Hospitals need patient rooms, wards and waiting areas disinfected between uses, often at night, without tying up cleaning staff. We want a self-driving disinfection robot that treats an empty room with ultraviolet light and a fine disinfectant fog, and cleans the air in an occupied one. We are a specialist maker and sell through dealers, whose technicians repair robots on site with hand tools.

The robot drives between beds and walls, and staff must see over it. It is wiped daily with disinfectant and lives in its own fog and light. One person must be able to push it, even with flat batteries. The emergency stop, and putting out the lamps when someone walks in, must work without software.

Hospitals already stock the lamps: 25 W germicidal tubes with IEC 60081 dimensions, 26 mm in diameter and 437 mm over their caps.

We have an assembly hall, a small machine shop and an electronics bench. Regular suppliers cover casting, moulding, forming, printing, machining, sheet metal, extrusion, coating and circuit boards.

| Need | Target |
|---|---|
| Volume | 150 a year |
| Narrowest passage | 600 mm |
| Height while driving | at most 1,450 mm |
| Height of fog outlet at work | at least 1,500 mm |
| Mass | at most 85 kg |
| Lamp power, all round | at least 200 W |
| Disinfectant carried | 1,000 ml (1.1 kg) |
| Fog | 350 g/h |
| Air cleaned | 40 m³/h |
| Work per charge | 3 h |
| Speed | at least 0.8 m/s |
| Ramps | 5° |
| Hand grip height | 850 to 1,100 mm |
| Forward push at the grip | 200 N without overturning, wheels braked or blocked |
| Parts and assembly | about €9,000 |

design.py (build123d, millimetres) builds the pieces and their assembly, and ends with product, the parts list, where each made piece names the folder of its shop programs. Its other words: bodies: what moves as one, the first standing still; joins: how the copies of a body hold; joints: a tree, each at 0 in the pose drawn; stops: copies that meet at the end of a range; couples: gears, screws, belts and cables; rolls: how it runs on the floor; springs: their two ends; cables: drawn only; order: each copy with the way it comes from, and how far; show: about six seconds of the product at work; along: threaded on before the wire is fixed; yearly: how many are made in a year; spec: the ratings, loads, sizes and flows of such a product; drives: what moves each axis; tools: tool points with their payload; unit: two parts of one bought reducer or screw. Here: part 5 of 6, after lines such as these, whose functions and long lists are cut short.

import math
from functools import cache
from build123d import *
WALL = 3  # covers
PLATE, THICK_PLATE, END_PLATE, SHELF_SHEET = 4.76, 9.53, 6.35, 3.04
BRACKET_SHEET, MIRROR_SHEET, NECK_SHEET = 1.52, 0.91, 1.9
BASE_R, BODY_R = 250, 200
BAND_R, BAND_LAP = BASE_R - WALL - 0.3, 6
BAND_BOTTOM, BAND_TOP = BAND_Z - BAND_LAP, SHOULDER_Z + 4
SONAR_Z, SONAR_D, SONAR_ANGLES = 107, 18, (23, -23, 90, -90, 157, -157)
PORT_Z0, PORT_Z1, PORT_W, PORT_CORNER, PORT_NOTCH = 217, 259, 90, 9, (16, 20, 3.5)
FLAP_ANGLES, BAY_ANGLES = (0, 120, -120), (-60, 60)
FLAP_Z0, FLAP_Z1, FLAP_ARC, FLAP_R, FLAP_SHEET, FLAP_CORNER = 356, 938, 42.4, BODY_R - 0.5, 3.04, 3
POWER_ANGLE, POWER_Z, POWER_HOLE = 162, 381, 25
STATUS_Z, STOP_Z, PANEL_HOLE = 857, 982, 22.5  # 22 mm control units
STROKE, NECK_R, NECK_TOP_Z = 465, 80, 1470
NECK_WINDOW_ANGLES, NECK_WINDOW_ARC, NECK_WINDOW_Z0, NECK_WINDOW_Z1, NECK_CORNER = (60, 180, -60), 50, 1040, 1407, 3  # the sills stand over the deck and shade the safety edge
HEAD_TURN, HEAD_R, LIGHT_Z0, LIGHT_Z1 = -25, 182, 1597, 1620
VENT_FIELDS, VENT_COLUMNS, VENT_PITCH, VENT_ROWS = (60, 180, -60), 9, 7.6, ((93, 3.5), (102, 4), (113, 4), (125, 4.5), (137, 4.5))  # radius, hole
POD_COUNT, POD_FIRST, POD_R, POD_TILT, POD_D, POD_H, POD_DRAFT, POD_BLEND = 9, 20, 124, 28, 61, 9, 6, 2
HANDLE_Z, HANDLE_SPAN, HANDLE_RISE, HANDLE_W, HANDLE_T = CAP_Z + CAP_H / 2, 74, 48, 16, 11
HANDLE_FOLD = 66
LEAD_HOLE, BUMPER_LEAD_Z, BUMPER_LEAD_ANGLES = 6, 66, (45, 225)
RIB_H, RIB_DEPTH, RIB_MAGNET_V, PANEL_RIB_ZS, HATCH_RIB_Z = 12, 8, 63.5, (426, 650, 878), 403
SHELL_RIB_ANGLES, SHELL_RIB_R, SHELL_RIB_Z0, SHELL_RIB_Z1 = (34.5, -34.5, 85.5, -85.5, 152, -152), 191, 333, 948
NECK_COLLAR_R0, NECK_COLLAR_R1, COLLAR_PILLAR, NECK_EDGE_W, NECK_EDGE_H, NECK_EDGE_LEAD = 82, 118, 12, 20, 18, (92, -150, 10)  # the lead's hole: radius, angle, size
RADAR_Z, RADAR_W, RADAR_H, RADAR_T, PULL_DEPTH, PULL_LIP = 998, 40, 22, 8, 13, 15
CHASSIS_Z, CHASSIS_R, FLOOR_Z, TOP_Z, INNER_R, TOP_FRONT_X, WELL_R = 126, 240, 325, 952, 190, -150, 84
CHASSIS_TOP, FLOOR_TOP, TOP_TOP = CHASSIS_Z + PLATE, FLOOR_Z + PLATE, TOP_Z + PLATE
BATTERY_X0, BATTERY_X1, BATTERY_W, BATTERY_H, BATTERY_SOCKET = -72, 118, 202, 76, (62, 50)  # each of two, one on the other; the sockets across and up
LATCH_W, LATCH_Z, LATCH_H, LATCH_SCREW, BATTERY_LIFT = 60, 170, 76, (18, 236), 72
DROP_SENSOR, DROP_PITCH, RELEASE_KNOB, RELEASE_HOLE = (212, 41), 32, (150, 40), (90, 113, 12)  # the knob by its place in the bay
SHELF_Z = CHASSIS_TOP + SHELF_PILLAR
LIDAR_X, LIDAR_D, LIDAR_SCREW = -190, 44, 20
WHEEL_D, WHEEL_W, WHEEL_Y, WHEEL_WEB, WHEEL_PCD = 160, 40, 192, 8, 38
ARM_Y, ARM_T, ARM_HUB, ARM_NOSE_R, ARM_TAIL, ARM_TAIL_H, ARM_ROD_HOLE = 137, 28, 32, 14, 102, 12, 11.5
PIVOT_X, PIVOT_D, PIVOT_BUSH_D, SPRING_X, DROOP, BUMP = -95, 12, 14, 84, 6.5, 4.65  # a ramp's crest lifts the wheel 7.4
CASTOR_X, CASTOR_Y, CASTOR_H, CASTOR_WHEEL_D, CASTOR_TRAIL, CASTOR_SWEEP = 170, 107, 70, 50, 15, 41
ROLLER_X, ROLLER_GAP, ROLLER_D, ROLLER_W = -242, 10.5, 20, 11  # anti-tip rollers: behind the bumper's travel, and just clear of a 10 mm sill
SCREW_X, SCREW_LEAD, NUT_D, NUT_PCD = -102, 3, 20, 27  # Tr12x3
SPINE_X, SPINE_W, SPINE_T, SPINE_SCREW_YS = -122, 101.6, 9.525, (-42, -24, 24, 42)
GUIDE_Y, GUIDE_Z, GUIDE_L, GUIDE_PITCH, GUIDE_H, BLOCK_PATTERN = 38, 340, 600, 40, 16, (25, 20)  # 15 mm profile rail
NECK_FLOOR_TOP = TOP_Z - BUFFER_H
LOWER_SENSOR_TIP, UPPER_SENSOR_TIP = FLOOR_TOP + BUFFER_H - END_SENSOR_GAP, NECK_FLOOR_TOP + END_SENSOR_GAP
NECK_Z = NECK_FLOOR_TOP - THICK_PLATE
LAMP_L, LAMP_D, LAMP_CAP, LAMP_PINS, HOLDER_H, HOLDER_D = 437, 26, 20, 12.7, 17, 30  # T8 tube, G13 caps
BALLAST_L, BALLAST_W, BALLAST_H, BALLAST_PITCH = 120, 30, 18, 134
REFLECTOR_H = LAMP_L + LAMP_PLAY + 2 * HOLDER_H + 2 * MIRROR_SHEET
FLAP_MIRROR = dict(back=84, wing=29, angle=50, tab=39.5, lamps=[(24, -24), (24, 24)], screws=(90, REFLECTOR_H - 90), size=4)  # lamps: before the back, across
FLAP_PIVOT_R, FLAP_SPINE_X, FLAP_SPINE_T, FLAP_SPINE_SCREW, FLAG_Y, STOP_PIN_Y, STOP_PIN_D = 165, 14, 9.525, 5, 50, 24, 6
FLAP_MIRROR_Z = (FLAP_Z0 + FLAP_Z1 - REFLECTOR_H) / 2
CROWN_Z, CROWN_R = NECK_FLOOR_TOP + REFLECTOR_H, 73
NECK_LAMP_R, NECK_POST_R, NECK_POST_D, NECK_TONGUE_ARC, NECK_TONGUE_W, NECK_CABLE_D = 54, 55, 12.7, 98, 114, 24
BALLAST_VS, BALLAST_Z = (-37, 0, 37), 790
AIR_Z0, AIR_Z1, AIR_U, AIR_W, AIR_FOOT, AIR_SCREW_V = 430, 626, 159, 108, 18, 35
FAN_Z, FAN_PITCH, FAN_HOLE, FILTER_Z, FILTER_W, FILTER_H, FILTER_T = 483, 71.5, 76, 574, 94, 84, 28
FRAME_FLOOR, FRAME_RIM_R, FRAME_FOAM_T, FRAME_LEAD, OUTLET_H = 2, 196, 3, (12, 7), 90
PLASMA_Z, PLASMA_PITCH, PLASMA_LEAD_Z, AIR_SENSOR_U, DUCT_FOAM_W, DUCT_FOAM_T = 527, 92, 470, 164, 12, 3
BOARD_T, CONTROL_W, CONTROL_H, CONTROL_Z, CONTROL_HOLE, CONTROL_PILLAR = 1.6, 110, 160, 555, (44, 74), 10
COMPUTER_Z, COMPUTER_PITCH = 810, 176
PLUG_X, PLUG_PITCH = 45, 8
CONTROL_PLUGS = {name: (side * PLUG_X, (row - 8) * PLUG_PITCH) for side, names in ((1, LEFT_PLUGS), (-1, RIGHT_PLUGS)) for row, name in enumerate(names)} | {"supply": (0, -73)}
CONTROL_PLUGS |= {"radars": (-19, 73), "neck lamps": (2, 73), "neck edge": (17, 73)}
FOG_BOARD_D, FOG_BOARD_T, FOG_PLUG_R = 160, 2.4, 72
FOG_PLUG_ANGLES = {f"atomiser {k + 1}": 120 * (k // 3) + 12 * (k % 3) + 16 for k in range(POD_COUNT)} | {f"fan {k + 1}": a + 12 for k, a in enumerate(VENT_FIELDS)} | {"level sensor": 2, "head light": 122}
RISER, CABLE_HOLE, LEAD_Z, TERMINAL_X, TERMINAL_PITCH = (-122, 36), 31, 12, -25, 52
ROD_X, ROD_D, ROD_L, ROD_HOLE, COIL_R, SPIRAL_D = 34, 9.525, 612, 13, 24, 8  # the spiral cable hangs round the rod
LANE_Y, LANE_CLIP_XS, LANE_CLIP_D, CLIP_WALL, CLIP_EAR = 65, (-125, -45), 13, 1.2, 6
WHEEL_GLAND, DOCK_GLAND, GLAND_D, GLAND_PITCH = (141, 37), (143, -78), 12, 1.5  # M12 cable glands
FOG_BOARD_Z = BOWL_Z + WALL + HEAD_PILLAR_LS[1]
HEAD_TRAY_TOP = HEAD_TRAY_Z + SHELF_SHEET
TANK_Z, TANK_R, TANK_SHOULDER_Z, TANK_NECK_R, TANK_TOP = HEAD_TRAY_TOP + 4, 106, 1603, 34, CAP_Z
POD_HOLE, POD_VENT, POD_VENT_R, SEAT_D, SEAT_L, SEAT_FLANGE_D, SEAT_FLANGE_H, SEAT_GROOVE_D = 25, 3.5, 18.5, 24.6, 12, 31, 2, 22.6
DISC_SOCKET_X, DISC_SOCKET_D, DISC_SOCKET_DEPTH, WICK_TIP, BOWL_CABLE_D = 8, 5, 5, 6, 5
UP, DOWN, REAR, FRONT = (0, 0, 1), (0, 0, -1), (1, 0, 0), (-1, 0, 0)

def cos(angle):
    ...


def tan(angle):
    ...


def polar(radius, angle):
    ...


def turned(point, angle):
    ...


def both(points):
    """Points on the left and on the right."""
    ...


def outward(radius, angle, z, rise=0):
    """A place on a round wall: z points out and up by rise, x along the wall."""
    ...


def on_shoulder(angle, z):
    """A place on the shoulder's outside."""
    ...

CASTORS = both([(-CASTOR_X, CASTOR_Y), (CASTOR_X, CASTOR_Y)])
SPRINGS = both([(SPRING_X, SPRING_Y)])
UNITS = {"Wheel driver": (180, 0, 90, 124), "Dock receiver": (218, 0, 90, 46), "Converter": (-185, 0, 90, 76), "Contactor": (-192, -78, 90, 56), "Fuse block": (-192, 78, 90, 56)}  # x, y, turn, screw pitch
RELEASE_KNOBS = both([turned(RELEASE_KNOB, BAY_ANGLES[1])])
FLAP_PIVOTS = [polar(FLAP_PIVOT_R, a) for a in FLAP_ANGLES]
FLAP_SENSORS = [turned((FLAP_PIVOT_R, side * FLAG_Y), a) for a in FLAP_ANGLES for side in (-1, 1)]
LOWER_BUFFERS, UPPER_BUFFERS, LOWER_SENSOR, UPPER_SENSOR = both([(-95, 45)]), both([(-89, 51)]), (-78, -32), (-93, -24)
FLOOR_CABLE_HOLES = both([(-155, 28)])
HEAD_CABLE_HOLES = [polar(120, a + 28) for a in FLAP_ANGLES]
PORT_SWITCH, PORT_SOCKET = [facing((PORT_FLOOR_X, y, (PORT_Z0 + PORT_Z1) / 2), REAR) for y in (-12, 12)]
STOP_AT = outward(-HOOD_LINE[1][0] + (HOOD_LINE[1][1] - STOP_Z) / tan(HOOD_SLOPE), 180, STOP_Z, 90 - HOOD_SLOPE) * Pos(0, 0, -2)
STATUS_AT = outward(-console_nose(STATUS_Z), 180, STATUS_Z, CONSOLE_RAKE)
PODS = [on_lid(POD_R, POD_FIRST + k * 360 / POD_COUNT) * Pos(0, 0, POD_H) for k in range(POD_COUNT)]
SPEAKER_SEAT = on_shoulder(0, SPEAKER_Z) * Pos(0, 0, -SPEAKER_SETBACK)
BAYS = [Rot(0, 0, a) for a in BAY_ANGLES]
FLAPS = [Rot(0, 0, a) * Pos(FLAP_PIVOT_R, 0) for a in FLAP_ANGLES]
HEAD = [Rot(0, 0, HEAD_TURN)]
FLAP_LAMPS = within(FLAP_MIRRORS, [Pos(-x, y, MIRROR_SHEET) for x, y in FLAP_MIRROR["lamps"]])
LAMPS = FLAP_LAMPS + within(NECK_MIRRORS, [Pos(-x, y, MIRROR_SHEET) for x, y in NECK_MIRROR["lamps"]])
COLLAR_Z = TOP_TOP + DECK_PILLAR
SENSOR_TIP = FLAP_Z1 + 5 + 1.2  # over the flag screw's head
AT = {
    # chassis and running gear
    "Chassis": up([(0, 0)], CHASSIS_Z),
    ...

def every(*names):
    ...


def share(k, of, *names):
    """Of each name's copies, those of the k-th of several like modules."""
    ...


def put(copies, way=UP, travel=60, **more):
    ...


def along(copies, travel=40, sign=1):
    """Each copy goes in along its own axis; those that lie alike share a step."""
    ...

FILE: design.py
def group(name, first, *steps, way=UP, travel=60):
    """Built aside on its first copy, then put in as one."""
    return [{"group": name, "steps": [{"put": [first] if isinstance(first, str) else first}, *[step for some in steps for step in some]]}, *put("@" + name, way, travel)]


def out(angle):
    return (*polar(1, angle), 0)


def joined(how, first, second):
    """Copy to copy, or several in turn to each one."""
    return [[copy, second[k * len(second) // len(first)], how] for k, copy in enumerate(first)]


def lamp(k):
    return [f"Lamp tube-{k + 1}", *share(k, len(LAMPS), "Lamp cap")]


def holders(*lamps):
    return [copy for k in lamps for copy in share(k, len(LAMPS), "Lamp holder")]


def lamp_with_fittings(k):
    return lamp(k) + share(k, len(LAMPS), "Lamp holder", "Lead grommet")


def wheel_module(k):
    mine, outside, inside = lambda *names: share(k, 2, *names), (0, 2 * k - 1, 0), (0, 1 - 2 * k, 0)
    bearing = lambda n: [mine("Axle bearing outer")[n], mine("Axle bearing inner")[n]]
    return group(f"wheel module {k + 1}", mine("Swing arm"), along(mine("Arm bush"), 15), put(bearing(0), inside, 35), put(mine("Axle spacer"), inside, 35), put(bearing(1), inside, 35),
                 put(mine("Axle"), outside, 40), put(mine("Circlip"), inside, 12), put(mine("Wheel motor", "Wheel motor shaft"), inside, 40), along(mine("Gearhead screw", "Axle set screw"), 20),
                 put(mine("Wheel centre", "Tyre"), outside, 20), along(mine("Wheel screw")), way=outside, travel=240)


def spring_cup(k):
    inner, outer = share(k, 2, "Rod nut")
    return group(f"spring cup {k + 1}", f"Droop rod-{k + 1}", put(inner, UP, 30), put(f"Spring cup-{k + 1}"), put(outer, UP, 20), travel=150)


def bay(k):
    mine, way = lambda *names: share(k, 2, *names), out(BAY_ANGLES[k])
    sensor = ("Dust sensor-1", "Gas sensor-1")[k]
    return (group(f"air sensor {k + 1}", f"Angle-{k + 3}", put(sensor, way, 20), along(mine("Air sensor screw"), 15)) + along(mine("Sensor angle screw"), 15)
            + group(f"bay {k + 1}", mine("Bay tray"), along(mine("Tray nut"), 8), put(mine("Tray grommet", "Duct grommet"), way, 90), put(mine("Cable guard"), out(BAY_ANGLES[k] + 180), 20),
                    put(mine("Ballast", "Plasma cell"), way, 90), along(mine("Bay unit screw"), 15), put(mine("Cell baffle"), way, 90), put(mine("Duct seal"), way, 90),
                    group(f"air box {k + 1}", mine("Air box"), along(mine("Air box nut"), 8), way=way, travel=90), along(mine("Air box screw"), 15),
                    put(mine("Filter frame"), way), put(mine("Air fan"), way), put(mine("Finger guard"), way), along(mine("Air fan screw")), put(mine("Filter"), way), travel=640)
            + along(mine("Tray screw"), 15))

def lamp_carrier(k):
    mine, inward = lambda *names: share(k, 3, *names), out(FLAP_ANGLES[k] + 180)
    lower, upper = mine("Flap plate")
    return group(f"lamp carrier {k + 1}", mine("Flap spine"),
                 group(f"lower flap plate {k + 1}", lower, put(mine("Lower pivot"), DOWN, 15), along(mine("Collar screw")[:2], 20), way=DOWN),
                 group(f"upper flap plate {k + 1}", upper, put(mine("Upper pivot"), UP, 15), along(mine("Collar screw")[2:] + mine("Pivot liner"), 35), put(mine("Stop pin", "Flag screw"), UP, 20)),
                 along(mine("Flap spine screw"), 20), put(mine("Flap cleat"), out(FLAP_ANGLES[k]), 30), along(mine("Cleat screw"), 20),
                 group(f"flap reflector {k + 1}", mine("Flap reflector"), put(every("Lead grommet")[4 * k:][:4], inward), put(holders(2 * k, 2 * k + 1), inward), along(mine("Flap holder screw"), 12), way=inward),
                 along(mine("Reflector screw"), 15), travel=640) + along(mine("Set screw"), 20) + [{"put": lamp(n), "path": [Vector(inward) * 45, (0, 0, 560)]} for n in (2 * k, 2 * k + 1)]


def neck_reflector(k):
    mine = lambda *names: share(k, 3, *names)
    return group(f"neck reflector {k + 1}", mine("Neck reflector"), along(mine("Neck ballast screw"), 10), along(mine("Neck ballast"), 15), along(mine("Neck ballast nut"), 10), way=out(NECK_WINDOW_ANGLES[k]))


def panels(k):
    way, back = out(BAY_ANGLES[k]), out(BAY_ANGLES[k] + 180)
    ribs, magnets = share(k, 2, "Panel rib"), share(k, 2, "Panel magnet")
    return (put(f"Frame seal-{k + 1}", way) + group(f"filter panel {k + 1}", f"Filter panel-{k + 1}", put([f"Panel pull-{k + 1}", *ribs[:-1]], back, 30), put(magnets[:-2], back, 10), way=way)
            + group(f"sensor hatch {k + 1}", f"Sensor hatch-{k + 1}", put(ribs[-1], back, 30), put(magnets[-2:], back, 10), way=way))


def cartridge(k):
    mine, axis = lambda *names: share(k, POD_COUNT, *names), AT["Atomiser seat"][k].z_axis.direction
    return group(f"cartridge {k + 1}", mine("Atomiser seat"), put(mine("Seat seal", "Atomiser socket"), -axis, 15), put(mine("Wick"), -axis, 15), put(mine("Atomiser disc"), axis, 12), put(mine("Nozzle"), axis, 12), way=axis, travel=130)


# Every screw into metal goes in with medium thread-locking fluid. Plastics are bonded with methacrylate, metals with epoxy.
# The left rail is set against its pins; the right rail, the screw's housing and the nut are tightened with the carriage run to each end.
# The atomisers' leads are laid before the lid goes on. Each has 130 of slack: its plug comes up through the pod and is joined to the cartridge outside.
# Service
#   batteries: service cover and latch off, plugs out; the upper one slides out to the rear, the lower one is lifted over its stop and follows. It needs no power.
#   by hand: panels (filters, fans, ballasts), hatches (brake releases), cap, cartridges; the tubes unclip from the open flaps, and tilt out top first through the neck's windows, then lift over the sills.
#   console: two screws (board, computer, camera). Flap: four screws, reached when it is turned open. Lid: cartridges out, then three screws.
#   base: with flaps open, neck raised, and rail, console, power button, panels, service cover and the deck's screws off, shoulder, shell and deck lift 400 together.
#   skirt: the outriggers come off first, by two screws each from below.
NECK_LAMP_NUMBERS = range(len(FLAP_LAMPS), len(LAMPS))
ORDER = [
    {"put": ["Chassis-1"]},
    *put(every("Base post", "Cable gland", "Release grommet") + every("Grommet")[:2]), *along(every("Base post screw")[:4]), *put(every("Pivot block", "Bump pad"), DOWN), *along(every("Block screw")),
    *put(every("Castor post"), DOWN), *along(every("Castor screw")), *put(every("Cover post")), *along(every("Cover post screw")),
    *wheel_module(0), *wheel_module(1), *along(every("Pivot screw"), 80),
    *put(every("Suspension spring")), *spring_cup(0), *spring_cup(1), *along(every("Cup screw", "Droop washer")), *along(every("Droop nut")),
    *[step for k in range(4) for step in put(share(k, 4, "Castor stem", "Castor fork", "Castor wheel"), DOWN, 30)],
    *put(["Angle-1", "Angle-2"]), *put("Battery strap-1", UP, 170), *along(every("Battery screw")), *put(every(*UNITS)), *along(every("Unit screw")),
    *put(every("Drop sensor"), DOWN), *along(every("Drop sensor screw"), 15),
    *along(every("Shelf pillar", "Skirt pillar"), 20),
    *group("lidar", "Lidar shelf-1", put("Lidar-1", DOWN), along(every("Lidar screw"), 15), travel=120),
    *put("Slot wall-1", UP, 120), *along(every("Roof pillar"), 20), *put("Slot roof-1", UP, 90), *along(every("Roof screw"), 20),
    *group("tower", "Floor plate-1",
           along(every("Flap bush")[:3] + every("Buffer")[:2] + every("Grommet")[2:4], 15),
           *[put(share(k, 3, "Flap motor", "Flap motor shaft"), DOWN) for k in range(3)], along(every("Flap motor screw")),
           put([*every("Body post"), "Lift spine-1", "Cable rod-1"]), along(every("Body post screw")[:4] + every("Spine screw")[:4] + every("Cable rod screw")), along(every("Datum pin"), 15),
           put(every("Loom clip", "Brake release") + ["Spiral clip-1"], UP, 25), along(every("Clip screw")[:-1], 15),
           group("screw housing", "Screw housing-1", *[put(share(k, 2, "Screw bearing outer", "Screw bearing inner"), UP, 20) for k in range(2)], way=DOWN), along(every("Housing screw")[:4]),
           *[put(share(k, 2, "Guide rail", "Guide block"), REAR) for k in range(2)], put(every("Guide screw"), REAR, 20, aside={block: (0, 0, -GUIDE_PITCH) for block in every("Guide block")}),
           along(["End sensor-1", "Terminal block-1"]), along(every("Sensor nut")[:2] + every("Terminal screw")[:2], 20),
           put(["Lead screw-1", "Lead nut-1"]), put("Bearing nut-1", DOWN), put("Coupling-1", DOWN), put(["Lift motor-1", "Lift motor shaft-1"], DOWN), along(every("Housing screw")[4:], 20),
           put(every("Carriage cheek"), REAR), along(every("Carriage screw"), 50),
           *[group(f"speaker bracket {k + 1}", f"Speaker bracket-{k + 1}", along(share(k, 2, "Speaker nut"), 8), way=DOWN) for k in range(2)],
           along(every("Speaker bracket screw"), 10), along(every("Speaker")), along(every("Speaker screw"), 10), travel=200),
    *along(every("Base post screw")[4:]), *bay(0), *bay(1),
    *[step for k in range(3) for step in lamp_carrier(k)],
    *group("neck", "Neck floor-1", put(["Terminal block-2", "Spiral clip-2"], DOWN), along(every("Terminal screw")[2:] + every("Clip screw")[-1:], 15), put(every("Neck post")), along(every("Neck post screw")[:3]),
           *[neck_reflector(k) for k in range(3)], put("Neck crown-1"), along(every("Neck post screw")[3:]),
           along(share(2, 3, "Lead grommet"), 30), *[put(holders(k), out(a)) for k, a in zip(NECK_LAMP_NUMBERS, NECK_WINDOW_ANGLES)], along(every("Neck holder screw")), along(every("Bowl pillar"), 15)),
    *along(every("Cheek screw", "Lead nut screw")), *[{"put": lamp(k), "path": [Vector(out(a)) * 28, Vector(out(a + 90)) * 75]} for k, a in zip(NECK_LAMP_NUMBERS, NECK_WINDOW_ANGLES)],
    *group("neck tube", "Neck tube-1", put("Neck plug-1", out(HEAD_TURN + 180), 15), travel=540), *along(every("Neck screw"), 15),
    *group("top plate", "Top plate-1", along(every("Flap bush")[3:] + every("Buffer")[2:] + every("Grommet")[4:], 15), along(every("End sensor")[1:]), along(every("Sensor nut")[2:]), travel=540),
    *put(["Top bearing outer-1", "Top bearing inner-1"], UP, 20), *along(every("Body post screw")[4:] + every("Spine screw")[4:]),
    *put(every("Rail anchor")), *along(every("Anchor screw", "Deck pillar")), *group("collar", "Neck collar-1", put("Neck edge-1"), travel=480), *along(every("Collar pillar"), 20),
    *group("skirt", "Sensor band-1", put("Floor light-1", DOWN, 20), put("Waist ring-1"), along(every("Sonar"), 30), put("Charging contacts-1", REAR, 25), put("Skirt-1", DOWN, 30),
           put("Safety edge-1", REAR), put("Safety edge-2", FRONT), way=DOWN, travel=190),
    *along(every("Skirt washer"), 20), *along(every("Skirt screw"), 20),
    *[step for n, end in enumerate(("front", "rear")) for step in
      group(f"{end} outrigger", f"Outrigger-{n + 1}", *[along(share(2 * n + k, 4, name), 30) for k in range(2) for name in ("Outrigger roller", "Roller screw")], way=DOWN, travel=140)],
    *along(every("Outrigger screw")),
    *group("body", "Shoulder-1", put("Body shell-1"), *[put(f"Shell rib-{k + 1}", out(a + 180), 20) for k, a in enumerate(SHELL_RIB_ANGLES)],
           *[put(f"Radar-{k + 1}", out(a + 180), 20) for k, a in enumerate(FLAP_ANGLES)], put("Rating plate-1", REAR, 10), put("Console bridge-1", FRONT), travel=1330),
    *along(["Power button-1"]), *put("Push rail-1", REAR, 200), *along(every("Rail end screw", "Rail middle screw"), 90),
    *[step for k, a in enumerate(FLAP_ANGLES) for step in put(f"Flap-{k + 1}", out(a))], *panels(0), *panels(1),
    {"put": ["Battery-1"], "path": [(0, 0, BATTERY_LIFT), (340, 0, 0)]}, *put("Battery-2", REAR, 340), {"put": ["Battery latch-1"], "path": [(0, 0, 35), (150, 0, 0)]}, *along(every("Latch screw"), 140),
    *group("service cover", "Service cover-1", put("Port well-1", FRONT), along(every("Main switch", "Charging socket"), 60), along(every("Port magnet")[:2], 20), way=REAR, travel=100), *along(every("Cover screw"), 20),
    *group("port lid", "Port lid-1", along(every("Port magnet")[2:], 10, -1), way=REAR),
    *put("Deck-1", UP, 480), *along(every("Deck screw")),
    *put("Computer-1", FRONT, 120), *along(every("Computer screw", "Board pillar"), 90), *put("Control board-1", FRONT, 90), *along(every("Board screw"), 90),
    *group("console", "Console-1", group("camera", "Camera bracket-1", put("Camera-1", FRONT), along(every("Camera screw"), 15), way=REAR, travel=70), along(every("Status light")),
           group("hood", "Hood-1", along(["Stop button-1"]), along(["Stop contacts-1"], 30, -1), way=STOP_AT.z_axis.direction), way=FRONT, travel=90),
    *along(every("Console screw")),
    *group("bowl", "Bowl-1", put(["Hatch ledge-1", "Bowl grommet-1"], UP, 120), put("Head seal-1"), put("Light band-1"), put("Head light-1"), put("Head hatch-1", DOWN), along(every("Hatch screw"), 15)),
    *along(every("Head pillar"), 170), *put("Fog board-1", UP, 90), *along(every("Tray pillar"), 90),
    *group("head tray", "Head tray-1", put(every("Fog fan", "Tank pad", "Level sensor", "Head grommet")), along(every("Fog fan screw")), travel=90), *along(every("Head tray screw")),
    *group("reservoir", "Reservoir-1", along(every("Port seal"), 12), travel=80), *put(every("Lid stay"), UP, 80), *along(every("Stay screw")), *group("lid", "Lid-1", put("Filler seal-1", UP, 15), travel=80), *along(every("Lid screw"), 20),
    *[step for k in range(POD_COUNT) for step in cartridge(k)],
    *group("cap", "Cap-1", put("Cap seal-1", DOWN, 20), put("Handle-1"), along(every("Handle washer"), 15), along(every("Handle screw"), 30)),
]

JOINS = [
    *joined("press", every("Grommet"), every("Chassis", "Floor plate", "Top plate")), *[join for name in ("Tray grommet", "Duct grommet", "Tray nut") for join in joined("press", every(name), every("Bay tray"))],
    *joined("press", every("Air box nut"), every("Air box")), *joined("press", every("Speaker nut"), every("Speaker bracket")), *joined("glue", every("Duct seal"), every("Bay tray")),
    *joined("press", every("Release grommet"), ["Chassis-1"]), *joined("glue", every("Bump pad"), ["Chassis-1"]), *joined("press", every("Arm bush"), every("Swing arm")), *joined("press", every("Axle bearing outer"), every("Swing arm")),
    *joined("press", every("Axle bearing inner"), every("Axle")), *joined("snap", every("Circlip"), every("Axle")),
    *joined("press", every("Flap bush"), ["Floor plate-1", "Top plate-1"]), *joined("press", every("Screw bearing outer"), ["Screw housing-1"]), ["Top bearing outer-1", "Top plate-1", "press"],
    *joined("clamp", ["Lead screw-1", "Lift motor shaft-1"], ["Coupling-1"]), *joined("press", every("Stop pin"), every("Flap plate")[1::2]),
    *joined("press", every("Lead grommet")[:12], every("Flap reflector")), *joined("press", every("Lead grommet")[12:], every("Neck reflector")), *joined("press", every("Pivot liner"), every("Upper pivot")),
    *joined("glue", every("Lamp cap"), every("Lamp tube")), *joined("snap", every("Lamp cap"), every("Lamp holder")),
    *joined("glue", every("Flap cleat"), every("Flap")), *joined("press", every("Filter"), every("Filter frame")),
    *joined("glue", every("Skirt", "Waist ring", "Floor light", "Charging contacts"), ["Sensor band-1"]), *joined("press", every("Sonar"), ["Sensor band-1"]), *joined("glue", every("Safety edge"), ["Skirt-1"]),
    *joined("glue", every("Body shell", "Rating plate"), ["Shoulder-1"]), *joined("glue", every("Camera bracket", "Hood"), ["Console-1"]),
    *joined("glue", every("Shell rib", "Console bridge"), ["Body shell-1"]), *joined("glue", every("Shell rib"), ["Shoulder-1"]),
    *joined("snap", every("Status light", "Power button", "Charging socket"), every("Console", "Body shell", "Port well")), ["Port well-1", "Service cover-1", "glue"],
    ["Main switch-1", "Port well-1", "press"],  # the rocker holds by its own sprung wings
    *joined("glue", every("Frame seal"), every("Filter frame")), *joined("glue", every("Cell baffle"), every("Plasma cell")), *joined("glue", every("Cable guard"), every("Bay tray")),
    *joined("glue", every("Radar"), ["Body shell-1"]), ["Neck edge-1", "Neck collar-1", "glue"], *joined("press", every("Datum pin"), ["Lift spine-1"]),
    *joined("press", ["Lid-1", "Reservoir-1"], ["Filler seal-1"]), ["Bowl grommet-1", "Bowl-1", "press"], *joined("press", every("Atomiser socket"), every("Atomiser seat")),
    *joined("glue", every("Port magnet"), ["Port well-1", "Port lid-1"]),
    *joined("glue", every("Panel pull"), every("Filter panel")), *joined("glue", every("Panel rib"), [f"{name}-{k}" for k in (1, 2) for name in ["Filter panel"] * len(PANEL_RIB_ZS) + ["Sensor hatch"]]),
    *joined("glue", every("Panel magnet"), every("Panel rib")), *joined("magnet", every("Panel magnet"), every("Bay tray")),
    ["Neck plug-1", "Neck tube-1", "glue"], *joined("glue", every("Hatch ledge", "Light band", "Head seal"), ["Bowl-1"]), ["Head light-1", "Light band-1", "glue"], *joined("glue", every("Tank pad", "Level sensor"), ["Head tray-1"]),
    *joined("press", every("Head grommet"), ["Head tray-1"]), *joined("press", every("Port seal"), ["Reservoir-1"]), *joined("press", every("Wick"), every("Atomiser seat")), *joined("snap", every("Nozzle"), every("Atomiser seat")),
    *joined("press", every("Seat seal"), ["Lid-1"]), *joined("press", every("Seat seal"), every("Atomiser seat")), ["Cap seal-1", "Reservoir-1", "press"],  # cartridges and cap hold by the squeeze of their O-rings, and pull out by hand
]

SIDE_NAMES, FLAP_NAMES = ("left", "right"), ("rear flap", "right flap", "left flap")
CASTOR_NAMES = [f"{end} {side} castor" for end in ("front", "rear") for side in SIDE_NAMES]
ROLLER_NAMES = ("front left roller", "front right roller", "rear right roller", "rear left roller")
NECK_AND_HEAD = list(AT)[list(AT).index("Neck floor"):list(AT).index("Skirt pillar")]
BODIES = {
    "frame": ["Chassis-1"],
    **{f"{side} arm": share(k, 2, "Swing arm", "Arm bush", "Axle bearing outer", "Wheel motor", "Gearhead screw") for k, side in enumerate(SIDE_NAMES)},
    **{f"{side} wheel": share(k, 2, "Axle", "Axle bearing inner", "Axle spacer", "Circlip", "Wheel motor shaft", "Axle set screw", "Wheel centre", "Tyre", "Wheel screw") for k, side in enumerate(SIDE_NAMES)},
    **{name: [f"Castor fork-{k + 1}"] for k, name in enumerate(CASTOR_NAMES)},
    **{name + " wheel": [f"Castor wheel-{k + 1}"] for k, name in enumerate(CASTOR_NAMES)},
    **{name: [f"Outrigger roller-{k + 1}"] for k, name in enumerate(ROLLER_NAMES)},
    **{name: share(k, 3, "Flap", "Flap cleat", "Cleat screw", "Flap plate", "Flap spine", "Flap spine screw", "Lower pivot", "Upper pivot", "Collar screw", "Set screw", "Stop pin", "Flag screw", "Flap reflector",
                   "Reflector screw", "Flap holder screw", "Flap motor shaft", "Pivot liner") + lamp_with_fittings(2 * k) + lamp_with_fittings(2 * k + 1) for k, name in enumerate(FLAP_NAMES)},
    "lift screw": every("Lead screw", "Bearing nut", "Coupling", "Lift motor shaft", "Screw bearing inner", "Top bearing inner"),
    "head": every("Guide block", "Carriage cheek", "Carriage screw", "Lead nut", *[name for name in NECK_AND_HEAD if name != "Handle"]) + share(1, 2, "Terminal block", "Terminal screw", "Spiral clip") + every("Clip screw")[-1:]
            + [copy for k in NECK_LAMP_NUMBERS for copy in lamp_with_fittings(k)],
    "handle": ["Handle-1"],
    "port lid": ["Port lid-1", *every("Port magnet")[2:]],
}


def hinge(name, on, at, axis, **more):
    return {"name": name, "type": "hinge", "on": on, "moves": name, "at": at, "axis": axis, **more}


ACROSS = (0, 1, 0)
JOINTS = [
    *[hinge(f"{side} arm", "frame", (PIVOT_X, y, WHEEL_D / 2), ACROSS, range=[-BUMP, DROOP]) for side, (_, y) in zip(SIDE_NAMES, SPRINGS)],
    *[hinge(f"{side} wheel", f"{side} arm", (0, y, WHEEL_D / 2), ACROSS) for side, (_, y) in zip(SIDE_NAMES, both([(0, WHEEL_Y)]))],
    *[hinge(name, "frame", (x, y, CASTOR_H - 10), UP) for name, (x, y) in zip(CASTOR_NAMES, CASTORS)],
    *[hinge(name + " wheel", name, at.position, ACROSS) for name, at in zip(CASTOR_NAMES, AT["Castor wheel"])],
    *[hinge(name, "frame", (at * Pos(0, 0, ROLLER_W / 2)).position, ACROSS) for name, at in zip(ROLLER_NAMES, AT["Outrigger roller"])],
    *[hinge(name, "frame", (x, y, FLAP_Z0), UP, range=[0, 180]) for name, (x, y) in zip(FLAP_NAMES, FLAP_PIVOTS)],
    {"name": "lift", "type": "slide", "on": "frame", "moves": "head", "at": (0, 0, NECK_Z), "axis": UP, "range": [-STROKE, 0]},
    hinge("lift screw", "frame", (SCREW_X, 0, FLOOR_Z), UP),
    hinge("handle", "head", (0, 0, HANDLE_Z), ACROSS, range=[-HANDLE_FOLD, HANDLE_FOLD], holds_by=["Handle washer-1", "Handle-1"]),
    {"name": "port lid", "type": "slide", "on": "frame", "moves": "port lid", "at": on_shoulder(0, (PORT_Z0 + PORT_Z1) / 2).position, "axis": REAR, "range": [0, 60], "loose": True, "holds_by": ["Port magnet-1", "Port magnet-3"]},
]

# ======== wiring
# Rails
#   25.6 V, two 25 Ah batteries in parallel, 50 A; the main switch works their remote inputs; the socket and the dock contacts charge them at 10 A, and are dead outward.
#   24 V drive rail, fuse 25 A: fuse block, contactor, wheel driver.
#   24 V lamp rails, a 5 A fuse each for the left bay, the right bay and the neck: three ballasts, 3.3 A, switched by their enable inputs.
#     Each ballast sits by its tube (the neck's behind their reflectors), so no lamp lead is over 1.1 m or runs in a cable with low voltage.
#   24 V control rail, fuse 7.5 A: control board (5 V and 3.3 V are made on it). Its own fuses guard the thin leads:
#     1.1 A on each side's sensors, fan and light, 1.5 A on contactor, plasma cells and enables, 2 A on the head (1.2 A).
#   12 V rail, 10 A, from the converter, fuse 7.5 A: computer, and through it lidar and camera.
# Stops that work without a program
#   The stop button's first contact feeds the contactor's coil, the ballasts' enables, the plasma cells and the fog board, its second the flap and lift bridges:
#     it cuts every drive, lamp and atomiser and drops both wheel brakes.
#   The three radars look through the shell, all round; their break contacts lie in series in the feed of the ballasts' enables. A person within 8 m puts the lamps out.
#   The neck's safety edge breaks the lift bridge's "down" input at 25 N. The screw stops within 2 mm of the edge's 8 of give; the lift can then only rise, and does.
# Consumers; each cable holds all the cores of its device, and ends in a keyed plug that fits only headers of its own pin-out and rail
#   wheel motors, brakes, encoders (15 A peak): wheel driver, one hybrid cable each; the driver is on the CAN bus. It ramps at 0.5 m/s2, and reverses at 0.15 m/s at most. Down a ramp it goes at 0.6 m/s at most, and brakes at 0.3 m/s2.
#     For pushing by the rail, a short press of the power button has it free the brakes; without power, a locking pull knob behind each hatch frees that side's.
#   flap motors (limited to 0.9 A) and lift motor (2.9 A), which run in turn: bridges U1 to U4 of the control board; lift encoder and end sensors: its inputs.
#   contactor, air fans, plasma cells, ballast enables, floor light, status light: its switched outputs.
#   stop button, power button, safety edges, radars, dock receiver: its inputs; sonars, drop sensors and air sensors: its two-wire bus.
#   lidar (Ethernet), camera (USB), loudspeakers, CAN: computer.
#   neck ballasts and fog board: one spiral cable between two terminal blocks, 24 V only (4 x 0.75 mm2, the enable pair and a screened CAN pair).
#   atomisers, fog fans, head light, level sensor: fog board.
BEND = 3.5  # radius in diameters
LANES = [polar(10.3, 40 * k) for k in range(9)] + [polar(3.8, 120 * k + 20) for k in range(3)]
BUNDLE = [(0, 0)] + [polar(4.3, 60 * k) for k in range(6)]  # across and up in a loom clip
SIDE_LANE_Y, BAY_LANE_U, BATTERY_LANE_Y, RING_Z, LANE_Z = 64, 94, 127, 988, FLOOR_TOP + CLIP_WALL + LANE_CLIP_D / 2


def cable(d, *route, finish="black rubber"):
    """A run through corners, which are rounded; a body's name holds for the corners after it."""
    body, corners = "frame", []
    for item in route:
        if isinstance(item, str):
            body = item
        else:
            corners.append((body, Vector(item.position if isinstance(item, Location) else item)))
    ways = [(b - a).normalized() for (_, a), (_, b) in zip(corners, corners[1:])]
    through = [[*corners[0], ways[0]]]
    for (body, corner), before, after in zip(corners[1:], ways, ways[1:]):
        back = max(BEND * d * tan(before.get_angle(after) / 2), 1)
        through += [[body, corner - before * back, before], [body, corner + after * back, after]]
    return {"d": d, "finish": finish, "through": through + [[*corners[-1], ways[-1]]]}


def on(side, *points):
    """Points given for the right, on either side."""
    return [(x, side * y, z) for x, y, z in points]


def in_side_bay(side, *points):
    """Points (u, v, z) of a bay; v counts toward the front."""
    return on(side, *[(*turned((u, v), BAY_ANGLES[1]), z) for u, v, z in points])


def round_about(radius, a0, a1, z0, z1=None, step=25):
    n = max(round(abs(a1 - a0) / step), 1)
    return [(*polar(radius, a0 + (a1 - a0) * k / n), z0 + ((z1 or z0) - z0) * k / n) for k in range(n + 1)]


def riser(side, lane, z):
    """Up from that height, past the lidar's shelf and through the floor plate."""
    (x0, y0), (x1, y1), (dx, dy) = RISER, FLOOR_CABLE_HOLES[1], LANES[lane]
    return on(side, (x0 + dx, y0 + dy, z), (x0 + dx, y0 + dy, 262), (x1 + dx, y1 + dy, 308), (x1 + dx, y1 + dy, 372))


def plug(name):
    """The last two corners of a cable that ends on the control board; it comes along its own depth."""
    x, y = CONTROL_PLUGS[name]
    face, row = SPINE_X - SPINE_T - CONTROL_PILLAR - BOARD_T, round(y / PLUG_PITCH) + 8
    return [(face - (23 if name == "supply" else 15 + 3.4 * (row if row < 8 else (row - 8) % 5)), -x, CONTROL_Z + y), (face, -x, CONTROL_Z + y)]


def to_board(name, side, lane, z):
    (x, y, _), _ = plug(name)
    return [*riser(side, lane, z), (x, y, 445), *plug(name)]


def to_computer(side, lane, z, y):
    return [*riser(side, lane, z), *on(side, (-186, y, 440), (-186, y, 690), (-165, y, 712), (-165, y, COMPUTER_Z - CONTROL_H / 2))]


def from_plug_sideways(name, z, beyond=6):
    (x, y, z0), end = plug(name)
    lane = math.copysign(SIDE_LANE_Y + beyond, y)
    return [end, (x, y, z0), (x, lane, z0), (x, lane, z)]


def on_floor(side, lane):
    """Through the clips on the floor plate, under the flap's sweep."""
    dy, dz = BUNDLE[lane]
    return on(side, (-138, LANE_Y + dy, LANE_Z + dz), (-15, LANE_Y + dy, LANE_Z + dz))


def down_to_floor(side, name, lane):
    """It passes behind the power button."""
    dy, dz = BUNDLE[lane]
    return [*from_plug_sideways(name, POWER_Z + 70, LANE_Y + dy - SIDE_LANE_Y), *on(side, *[(dz - 154, LANE_Y + dy, z) for z in (POWER_Z + 25, LANE_Z + dz)]), *on_floor(side, lane)]


def to_bay(side, name, lane, v, z, u=BAY_LANE_U):
    """Along the floor plate, and up the tray's back in its guard."""
    return [*down_to_floor(side, name, lane), *in_side_bay(side, (u, v, LANE_Z + BUNDLE[lane][1]), (u, v, z))]


def from_top_sensor(name, point, lane):
    side, angle = math.copysign(1, -CONTROL_PLUGS[name][0]), abs(math.degrees(math.atan2(point[1], point[0])))
    ring_way = on(side, *round_about(123 + 5 * lane, min(angle + 8, 128), 142, RING_Z - 3 * lane + 3))
    return [(*point, SENSOR_TIP + 30), (*point, RING_Z), *ring_way, *from_plug_sideways(name, RING_Z - 3 * lane + 3)[::-1]]


def flap_leads(k, *ballasts):
    """From each tube's ballast (side, v) over the top plate and down the hollow pivot to its holders."""
    leads, top = [], FLAP_MIRROR_Z + REFLECTOR_H
    for n, (lamp_y, z) in enumerate((y, z) for _, y in FLAP_MIRROR["lamps"] for z in (top - LEAD_Z, FLAP_MIRROR_Z + LEAD_Z)):
        (side, v), way, dv, high = ballasts[n // 2], math.copysign(1, lamp_y), 3.5 * n - 5.25, RING_Z + 4 + 2.5 * n
        dx, dy, lane = 1.4 * (1 - 2 * (n % 2)), 1.4 * way, lamp_y + 5 * way * (n % 2)
        behind = [(dx, dy, FLAP_Z1 - 20), (dx, dy, top + 22), (23, lane, top + 12), *([(23, lane, z + 40)] if n % 2 else []), (23, lamp_y, z), (FLAP_SPINE_X - MIRROR_SHEET - 24 + HOLDER_D / 2, lamp_y, z)]
        leads.append(cable(2.5, *in_side_bay(side, (112, v + dv, BALLAST_Z + BALLAST_L / 2), (112, v + dv, 895), (140 + v / 12, dv, 935), (140 + v / 12, dv, high)), FLAPS[k] * Pos(dx, dy, high),
                           FLAP_NAMES[k], *[FLAPS[k] * Pos(p) for p in behind], finish="white plastic"))
    return leads


def neck_leads(k):
    """A neck ballast's supply, up the neck's core, and its two short leads to the holders."""
    spot, middle = lambda u, v, z: (*turned((u, v), NECK_WINDOW_ANGLES[k]), z), NECK_FLOOR_TOP + REFLECTOR_H / 2
    return [cable(3.5, "head", (TERMINAL_X + 12, 5 * (1 - k), NECK_Z - 16), spot(6, 0, NECK_Z - 9), spot(6, 0, middle - 30), spot(12, 0, middle - 13), finish="red rubber"),
            *[cable(2.5, "head", spot(22, 0, middle + way * BALLAST_L / 2), spot(22, 0, hole), spot(NECK_LAMP_R - HOLDER_D / 2, 0, hole), finish="white plastic")
              for way, hole in ((-1, NECK_FLOOR_TOP + LEAD_Z), (1, CROWN_Z - LEAD_Z))]]


def coil(a0, a1, z0, z1):
    return [(x + ROD_X, y, z) for x, y, z in round_about(COIL_R / cos(22.5), a0, a1, z0, z1, 45)]


def in_head(d, name, *points, finish="black rubber"):
    """From a plug under the fog board."""
    x, y = polar(FOG_PLUG_R, FOG_PLUG_ANGLES[name])
    return cable(d, "head", *[HEAD[0] * Pos(p) for p in ((x, y, FOG_BOARD_Z), (x, y, FOG_BOARD_Z - 13), *points)], finish=finish)


def through_tray(sector, lane, z):
    x, y, _ = Vector(HEAD_CABLE_HOLES[sector]) + Vector(polar(2.1, 72 * lane + 172))
    return [(x, y, FOG_BOARD_Z - 9), (x, y, z)]


def atomiser_lead(k):
    sector, angle, z = k // 3, POD_FIRST + k * 360 / POD_COUNT, TANK_SHOULDER_Z - 18 + 3 * (k % 3)
    return in_head(1.5, f"atomiser {k + 1}", *through_tray(sector, k % 3, z), *round_about(136, FLAP_ANGLES[1] * sector + 34, angle + 4, z)[1 - bool(k % 3):],
                   *[(PODS[k] * Pos(*polar(20, 90 + 60 * n), 1.5 * n - 50)).position for n in range(8)],  # its slack lies round the wick
                   *[(PODS[k] * Pos(x, y, depth)).position for x, y, depth in ((0, -12, -34), (DISC_SOCKET_X, 0, -28), (DISC_SOCKET_X, 0, -SEAT_L - 4))], finish="white plastic")

def side_cables(side):
    name, k = SIDE_NAMES[side > 0], side > 0
    sonar = lambda a, way: outward(BAND_R - 14, side * a, SONAR_Z) * Pos(side * way * SONAR_D / 2, 0)
    arm_socket, ballast_foot = (34, side * (ARM_Y - 106), WHEEL_D / 2), BALLAST_Z - BALLAST_L / 2
    return [
        cable(6.5, *on(side, (189, 44, CHASSIS_TOP + 32), (189, 44, 190), (*WHEEL_GLAND, 190), (*WHEEL_GLAND, 92), (95, 35, 70)), f"{name} arm", (60, arm_socket[1], arm_socket[2]), arm_socket, finish="orange rubber"),
        cable(3, sonar(23, 1), *on(side, (196, 124, SONAR_Z), (150, 150, SONAR_Z), (85, 223, SONAR_Z), (40, 232.7, SONAR_Z)), sonar(90, -1)),
        cable(3, sonar(90, 1), *on(side, (-40, 232.7, SONAR_Z), (-85, 223, SONAR_Z), (-150, 150, SONAR_Z), (-196, 124, SONAR_Z)), sonar(157, -1)),
        cable(3, outward(BAND_R - 19, side * 157, SONAR_Z), *on(side, (-185, 72, SONAR_Z)), *to_board(f"{name} sonars", side, 4, SONAR_Z)),
        cable(4, (*polar(FLAP_PIVOT_R - 94.5, side * 120), FLOOR_Z - 17), (*polar(48, side * 120), FLOOR_Z - 17), *on(side, (-50, 40, 298), (-88, 46, 298), (-112, 42, 296)), *to_board(f"{name} flap motor", side, 1, 0)[2:]),
        cable(3, BAYS[k] * SPEAKER_SEAT * Pos(0, 0, -18), BAYS[k] * SPEAKER_SEAT * Pos(0, 0, -34), *on(side, (50, BATTERY_LANE_Y + 3, 214), (-79, BATTERY_LANE_Y, 214), (-80, 58, 214)), *to_computer(side, 2, 214, 12)),
        cable(5, (-167, 66 + 9 * side, CHASSIS_TOP + 14 + 10 * k), *([(-140, 75, CHASSIS_TOP + 24)] if k else [(-150, 40, CHASSIS_TOP + 14), (-144, -10, CHASSIS_TOP + 14)]), *riser(side, 9, CHASSIS_TOP + 14 + 10 * k),
              *on(side, (-160, LANE_Y, 376), (-165, LANE_Y, LANE_Z)), *on_floor(side, 0), *in_side_bay(side, (BAY_LANE_U - 1, 17, LANE_Z), (BAY_LANE_U - 1, 17, 600), (BAY_LANE_U - 1, 6, 640), (BAY_LANE_U - 1, 6, 665), (116, 6, 688), (116, 6, ballast_foot)), finish="red rubber"),
        *[cable(3.5, *in_side_bay(side, (110, 12 * way, ballast_foot), (110, 12 * way, 702), (110, 40 * way, 702), (110, 40 * way, ballast_foot)), finish="red rubber") for way in (-1, 1)],
        cable(3, *to_bay(side, f"{name} air sensor", 2, 6, 385), *in_side_bay(side, (125, 6, 385), (146, -40, 380), (176, -40, 380), (176, -25, 380))),
        cable(3, *to_bay(side, f"{name} fan", 3, 0, 380), *in_side_bay(side, (135, 0, 380), (AIR_U + FRAME_LEAD[0], 0, 412), (AIR_U + FRAME_LEAD[0], 0, FAN_Z - 40))),
        cable(3, *to_bay(side, f"{name} plasma", 1, -7, 425, BAY_LANE_U - 3), *in_side_bay(side, (BAY_LANE_U - 3, 0, 445), (BAY_LANE_U - 3, 0, PLASMA_LEAD_Z), (116, 0, PLASMA_LEAD_Z), (116, 0, PLASMA_Z - 15))),
        cable(3, *to_bay(side, f"{name} lamps", 6, -13, 630), *in_side_bay(side, (BAY_LANE_U, -3, 682), (115, -3, 682), (115, -3, ballast_foot))),
        cable(5, *on(side, (*RELEASE_KNOBS[1], FLOOR_TOP - 14), (*RELEASE_KNOBS[1], 275), (*RELEASE_HOLE[:2], 240), (*RELEASE_HOLE[:2], 96), (84, 46, 84)), f"{name} arm", *on(side, (56, 46, WHEEL_D / 2), (38, 46, WHEEL_D / 2)), finish="grey rubber"),
        *[cable(2.5, outward(BAND_R - 19, side * a, SONAR_Z), outward(BAND_R - 48, side * a, SONAR_Z), *on(side, (x * (DROP_SENSOR[0] - 20), DROP_SENSOR[1], CHASSIS_Z - 9), (x * (DROP_SENSOR[0] - 7), DROP_SENSOR[1], CHASSIS_Z - 6)))
          for a, x in ((23, 1), (157, -1))],
        cable(2.5, *from_top_sensor(f"{name} flap shut", FLAP_SENSORS[(5, 3)[k]], 0)), cable(2.5, *from_top_sensor(f"{name} flap open", FLAP_SENSORS[(4, 2)[k]], 1)),
        cable(2.5, *from_top_sensor(f"rear flap {('open', 'shut')[k]}", FLAP_SENSORS[k], 2)),
    ]


def at_battery(k, side, beyond=0, across=0):
    """At a battery's power socket (right) or its charging and switch socket (left)."""
    return BATTERY_X1 + 8 + beyond, side * BATTERY_SOCKET[0] + across, CHASSIS_TOP + k * BATTERY_H + BATTERY_SOCKET[1]


def service_loop(x):
    """Slack behind the service cover, so that it can be drawn off and unplugged."""
    return [(x, 90, PORT_SWITCH.position.Z + rise) for rise in (38, 0)]


def at_radar(k, way, beyond=0):
    return AT["Radar"][k] * Pos(BODY_R - WALL - RADAR_T + 2 - beyond / 3, way * (RADAR_W / 2 + beyond))


SPIRAL_Z = CLIP_WALL + SPIRAL_D / 2
CABLES = [
    cable(8, at_battery(0, 1, 0, -8), at_battery(0, 1, 18, -8), at_battery(0, 1, 34, 23), (131, BATTERY_LANE_Y, 190), (-100, BATTERY_LANE_Y, 192), (-140, 88, 202), (-192, 78, 202), (-192, 78, CHASSIS_TOP + 38), finish="red rubber"),
    *[cable(d, at_battery(0, side, 0, 8), at_battery(0, side, 26, 8), at_battery(1, side, 26, 8), at_battery(1, side, 0, 8), finish="red rubber") for side, d in ((1, 6), (-1, 5))],
    cable(6, (-207, 57, 154), (-207, 38, 172), (-207, -20, 172), (-205, -57, 172), finish="red rubber"),
    cable(5, (-197, 57, 148), (-197, 31, 148), finish="red rubber"),
    cable(6, (-172, -88, 172), (-140, -92, 180), (-104, -BATTERY_LANE_Y, 196), (137, -BATTERY_LANE_Y, 196), (142, -96, 192), (180, -66, 192), (180, -8, 192), (180, -8, CHASSIS_TOP + 38), finish="red rubber"),
    cable(4, at_battery(1, -1), at_battery(1, -1, 36), *service_loop(162), PORT_SWITCH * Pos(0, 0, -52), PORT_SWITCH * Pos(0, 0, -17)),
    cable(5, at_battery(1, -1, 0, -8), at_battery(1, -1, 44, -8), *service_loop(170), PORT_SOCKET * Pos(0, 0, -40), PORT_SOCKET * Pos(0, 0, -18), finish="red rubber"),
    cable(5, at_battery(0, -1, 0, -8), (*DOCK_GLAND, at_battery(0, -1)[2]), (*DOCK_GLAND, SONAR_Z - 10), (172, -52, SONAR_Z - 10), (200, -14, SONAR_Z - 4), (BAND_R - 12, -14, SONAR_Z), finish="red rubber"),
    cable(6, (-167, 92, 150), (-130, 92, 150), (-120, 64, 160), *to_board("supply", 1, 10, 175), finish="red rubber"),
    cable(4, (-155, -15, 150), *to_computer(-1, 5, 150, 24), finish="yellow rubber"),
    cable(4, (LIDAR_X + 25, -14, SHELF_Z - 26), *to_computer(-1, 6, SHELF_Z - 26, 36), finish="blue rubber"),
    cable(3, (-172, -70, 165), (-138, -70, 165), *to_board("contactor", -1, 3, 170)),
    cable(3, (218, -8, CHASSIS_TOP + 30), (218, -8, 198), (176, -78, 198), (142, -102, 199), (136, -BATTERY_LANE_Y, 205), (-79, -BATTERY_LANE_Y, 207), (-79, -58, 207), *to_board("dock receiver", -1, 0, 207)),
    cable(4, (180, 8, CHASSIS_TOP + 38), (180, 8, 197), (180, 70, 197), (142, 100, 198), (136, BATTERY_LANE_Y, 205), (-80, BATTERY_LANE_Y, 205), (-79, 56, 205), *to_board("wheel driver", 1, 0, 205)),
    cable(3, outward(BASE_R - 1, 225, BUMPER_LEAD_Z), outward(215, 225, BUMPER_LEAD_Z), outward(215, 225, 112), (-132, -112, 112), *to_board("front edge", -1, 10, 112)),
    cable(3, outward(BASE_R - 1, 45, BUMPER_LEAD_Z), outward(215, 45, BUMPER_LEAD_Z), outward(215, 45, 116), (122, 126, 114), (70, 0, 116), (-85, 0, 116), *to_board("rear edge", 1, 7, 113)),
    cable(3, outward(BAND_R - WALL - 2, 174.5, BAND_BOTTOM + 4.5), *to_board("floor light", 1, 5, BAND_BOTTOM + 4.5)),
    cable(4, (FLAP_PIVOT_R - 94.5, 0, FLOOR_Z - 17), (40, 0, FLOOR_Z - 17), (-40, 24, 314), (-85, 37, 314), (-118, 34, 304), *to_board("rear flap motor", 1, 8, 0)[2:]),
    cable(4, (-108.6, -16.2, 190), *to_board("lift motor", -1, 8, 190)), cable(3, (-110.6, -12.3, 167), *to_board("lift encoder", -1, 7, 167)),
    cable(2.5, (*LOWER_SENSOR, LOWER_SENSOR_TIP - 30), (*LOWER_SENSOR, 294), (-100, -38, 290), *to_board("lower sensor", -1, 11, 0)[2:]),
    cable(2.5, (*UPPER_SENSOR, UPPER_SENSOR_TIP + 30), (*UPPER_SENSOR, RING_Z - 4), *from_plug_sideways("upper sensor", RING_Z - 4)[::-1]),
    cable(3.5, STOP_AT * Pos(15, 0, -32), STOP_AT * Pos(52, 0, -32), *from_plug_sideways("stop button", 900)[::-1]),
    cable(2.5, STATUS_AT * Pos(0, -PANEL_HOLE / 2, -19), (-214, 0, 690), (-178, 30, 690), *from_plug_sideways("status light", 690)[::-1]),
    cable(3, outward(BODY_R - 28, POWER_ANGLE, POWER_Z), outward(BODY_R - 42, POWER_ANGLE, POWER_Z), (-152, 50, 410), (plug("power button")[0][0], PLUG_X + 5, 450), *plug("power button")),
    cable(4, (-205, 12.5, 640), (-205, 32, 640), (-176, 32, 640), (-176, 24, 700), (-165, 24, 715), (-165, 24, COMPUTER_Z - CONTROL_H / 2)),
    cable(3, *plug("computer")[::-1], (plug("computer")[0][0], PLUG_X, COMPUTER_Z - CONTROL_H / 2)),
    *side_cables(-1), *side_cables(1),
    *flap_leads(0, (-1, BALLAST_VS[0]), (1, BALLAST_VS[0])), *flap_leads(1, (1, BALLAST_VS[1]), (1, BALLAST_VS[2])), *flap_leads(2, (-1, BALLAST_VS[2]), (-1, BALLAST_VS[1])),
    cable(3.5, *from_plug_sideways("radars", RADAR_Z - 2, 2), (*polar(180, 142), RADAR_Z), at_radar(1, 1, 12), at_radar(1, 1)),
    *[cable(3.5, at_radar(0, side), at_radar(0, side, 12), *round_about(184, side * 22, side * 98, RADAR_Z, step=19), at_radar(k, -side, 12), at_radar(k, -side)) for k, side in ((1, 1), (2, -1))],
    cable(2.5, *from_plug_sideways("neck edge", RING_Z + 2, 2), (*polar(*NECK_EDGE_LEAD[:2]), RING_Z + 2), (*polar(*NECK_EDGE_LEAD[:2]), COLLAR_Z + SHELF_SHEET)),
    cable(4, *plug("head")[::-1], *down_to_floor(1, "head", 4)[3:], (8, 40, LANE_Z), (2, 8, LANE_Z), (TERMINAL_X + 12, 8, LANE_Z)),
    cable(4, (-167, 66, CHASSIS_TOP + 8), (-136, 66, CHASSIS_TOP + 10), *riser(1, 11, CHASSIS_TOP + 24), (-160, LANE_Y - 6, 372), (-160, LANE_Y - 2, LANE_Z - 4), *on_floor(1, 5),
          (14, 44, LANE_Z - 4), (6, 2, LANE_Z - 4), (TERMINAL_X + 12, 2, LANE_Z - 4), finish="red rubber"),
    cable(3, *down_to_floor(-1, "neck lamps", 4), (-15, -44, LANE_Z), (-48, -40, LANE_Z), (-50, -8, LANE_Z), (TERMINAL_X - 12, -8, LANE_Z)),
    cable(SPIRAL_D, (TERMINAL_X + 10, -16, FLOOR_TOP + 10), (TERMINAL_X + 19, -COIL_R, FLOOR_TOP + SPIRAL_Z), *coil(-67.5, 832.5, FLOOR_TOP + SPIRAL_Z, FLOOR_TOP + 50), *coil(877.5, 967.5, FLOOR_TOP + 60, FLOOR_TOP + 110),
          "head", *coil(967.5, 877.5, NECK_Z - 110, NECK_Z - 64), *coil(832.5, -22.5, NECK_Z - 54, NECK_Z - 11), (ROD_X, -COIL_R, NECK_Z - SPIRAL_Z), (TERMINAL_X + 19, -COIL_R, NECK_Z - SPIRAL_Z), (TERMINAL_X + 10, -16, NECK_Z - 10), finish="grey rubber"),
    *[lead for k in range(len(NECK_WINDOW_ANGLES)) for lead in neck_leads(k)],
    cable(BOWL_CABLE_D, "head", (TERMINAL_X + 6, 0, NECK_Z - 24), (0, 0, NECK_Z - 24), (0, 0, FOG_BOARD_Z)),
    *[atomiser_lead(k) for k in range(POD_COUNT)],
    *[in_head(2.5, f"fan {k + 1}", (*polar(122, a), FOG_BOARD_Z - 8), (*polar(122, a), HEAD_TRAY_TOP)) for k, a in enumerate(VENT_FIELDS)],
    in_head(1.5, "level sensor", *through_tray(0, 3, HEAD_TRAY_TOP + 2.9), (*polar(14, 28), HEAD_TRAY_TOP + 2.6)),
    in_head(2.5, "head light", *through_tray(1, 4, LIGHT_Z0 + 10), (*polar(HEAD_R - WALL - 2, 170), LIGHT_Z0 + 10)),
]

product = {
    "name": "Hospital disinfection robot",
    "yearly": 150,
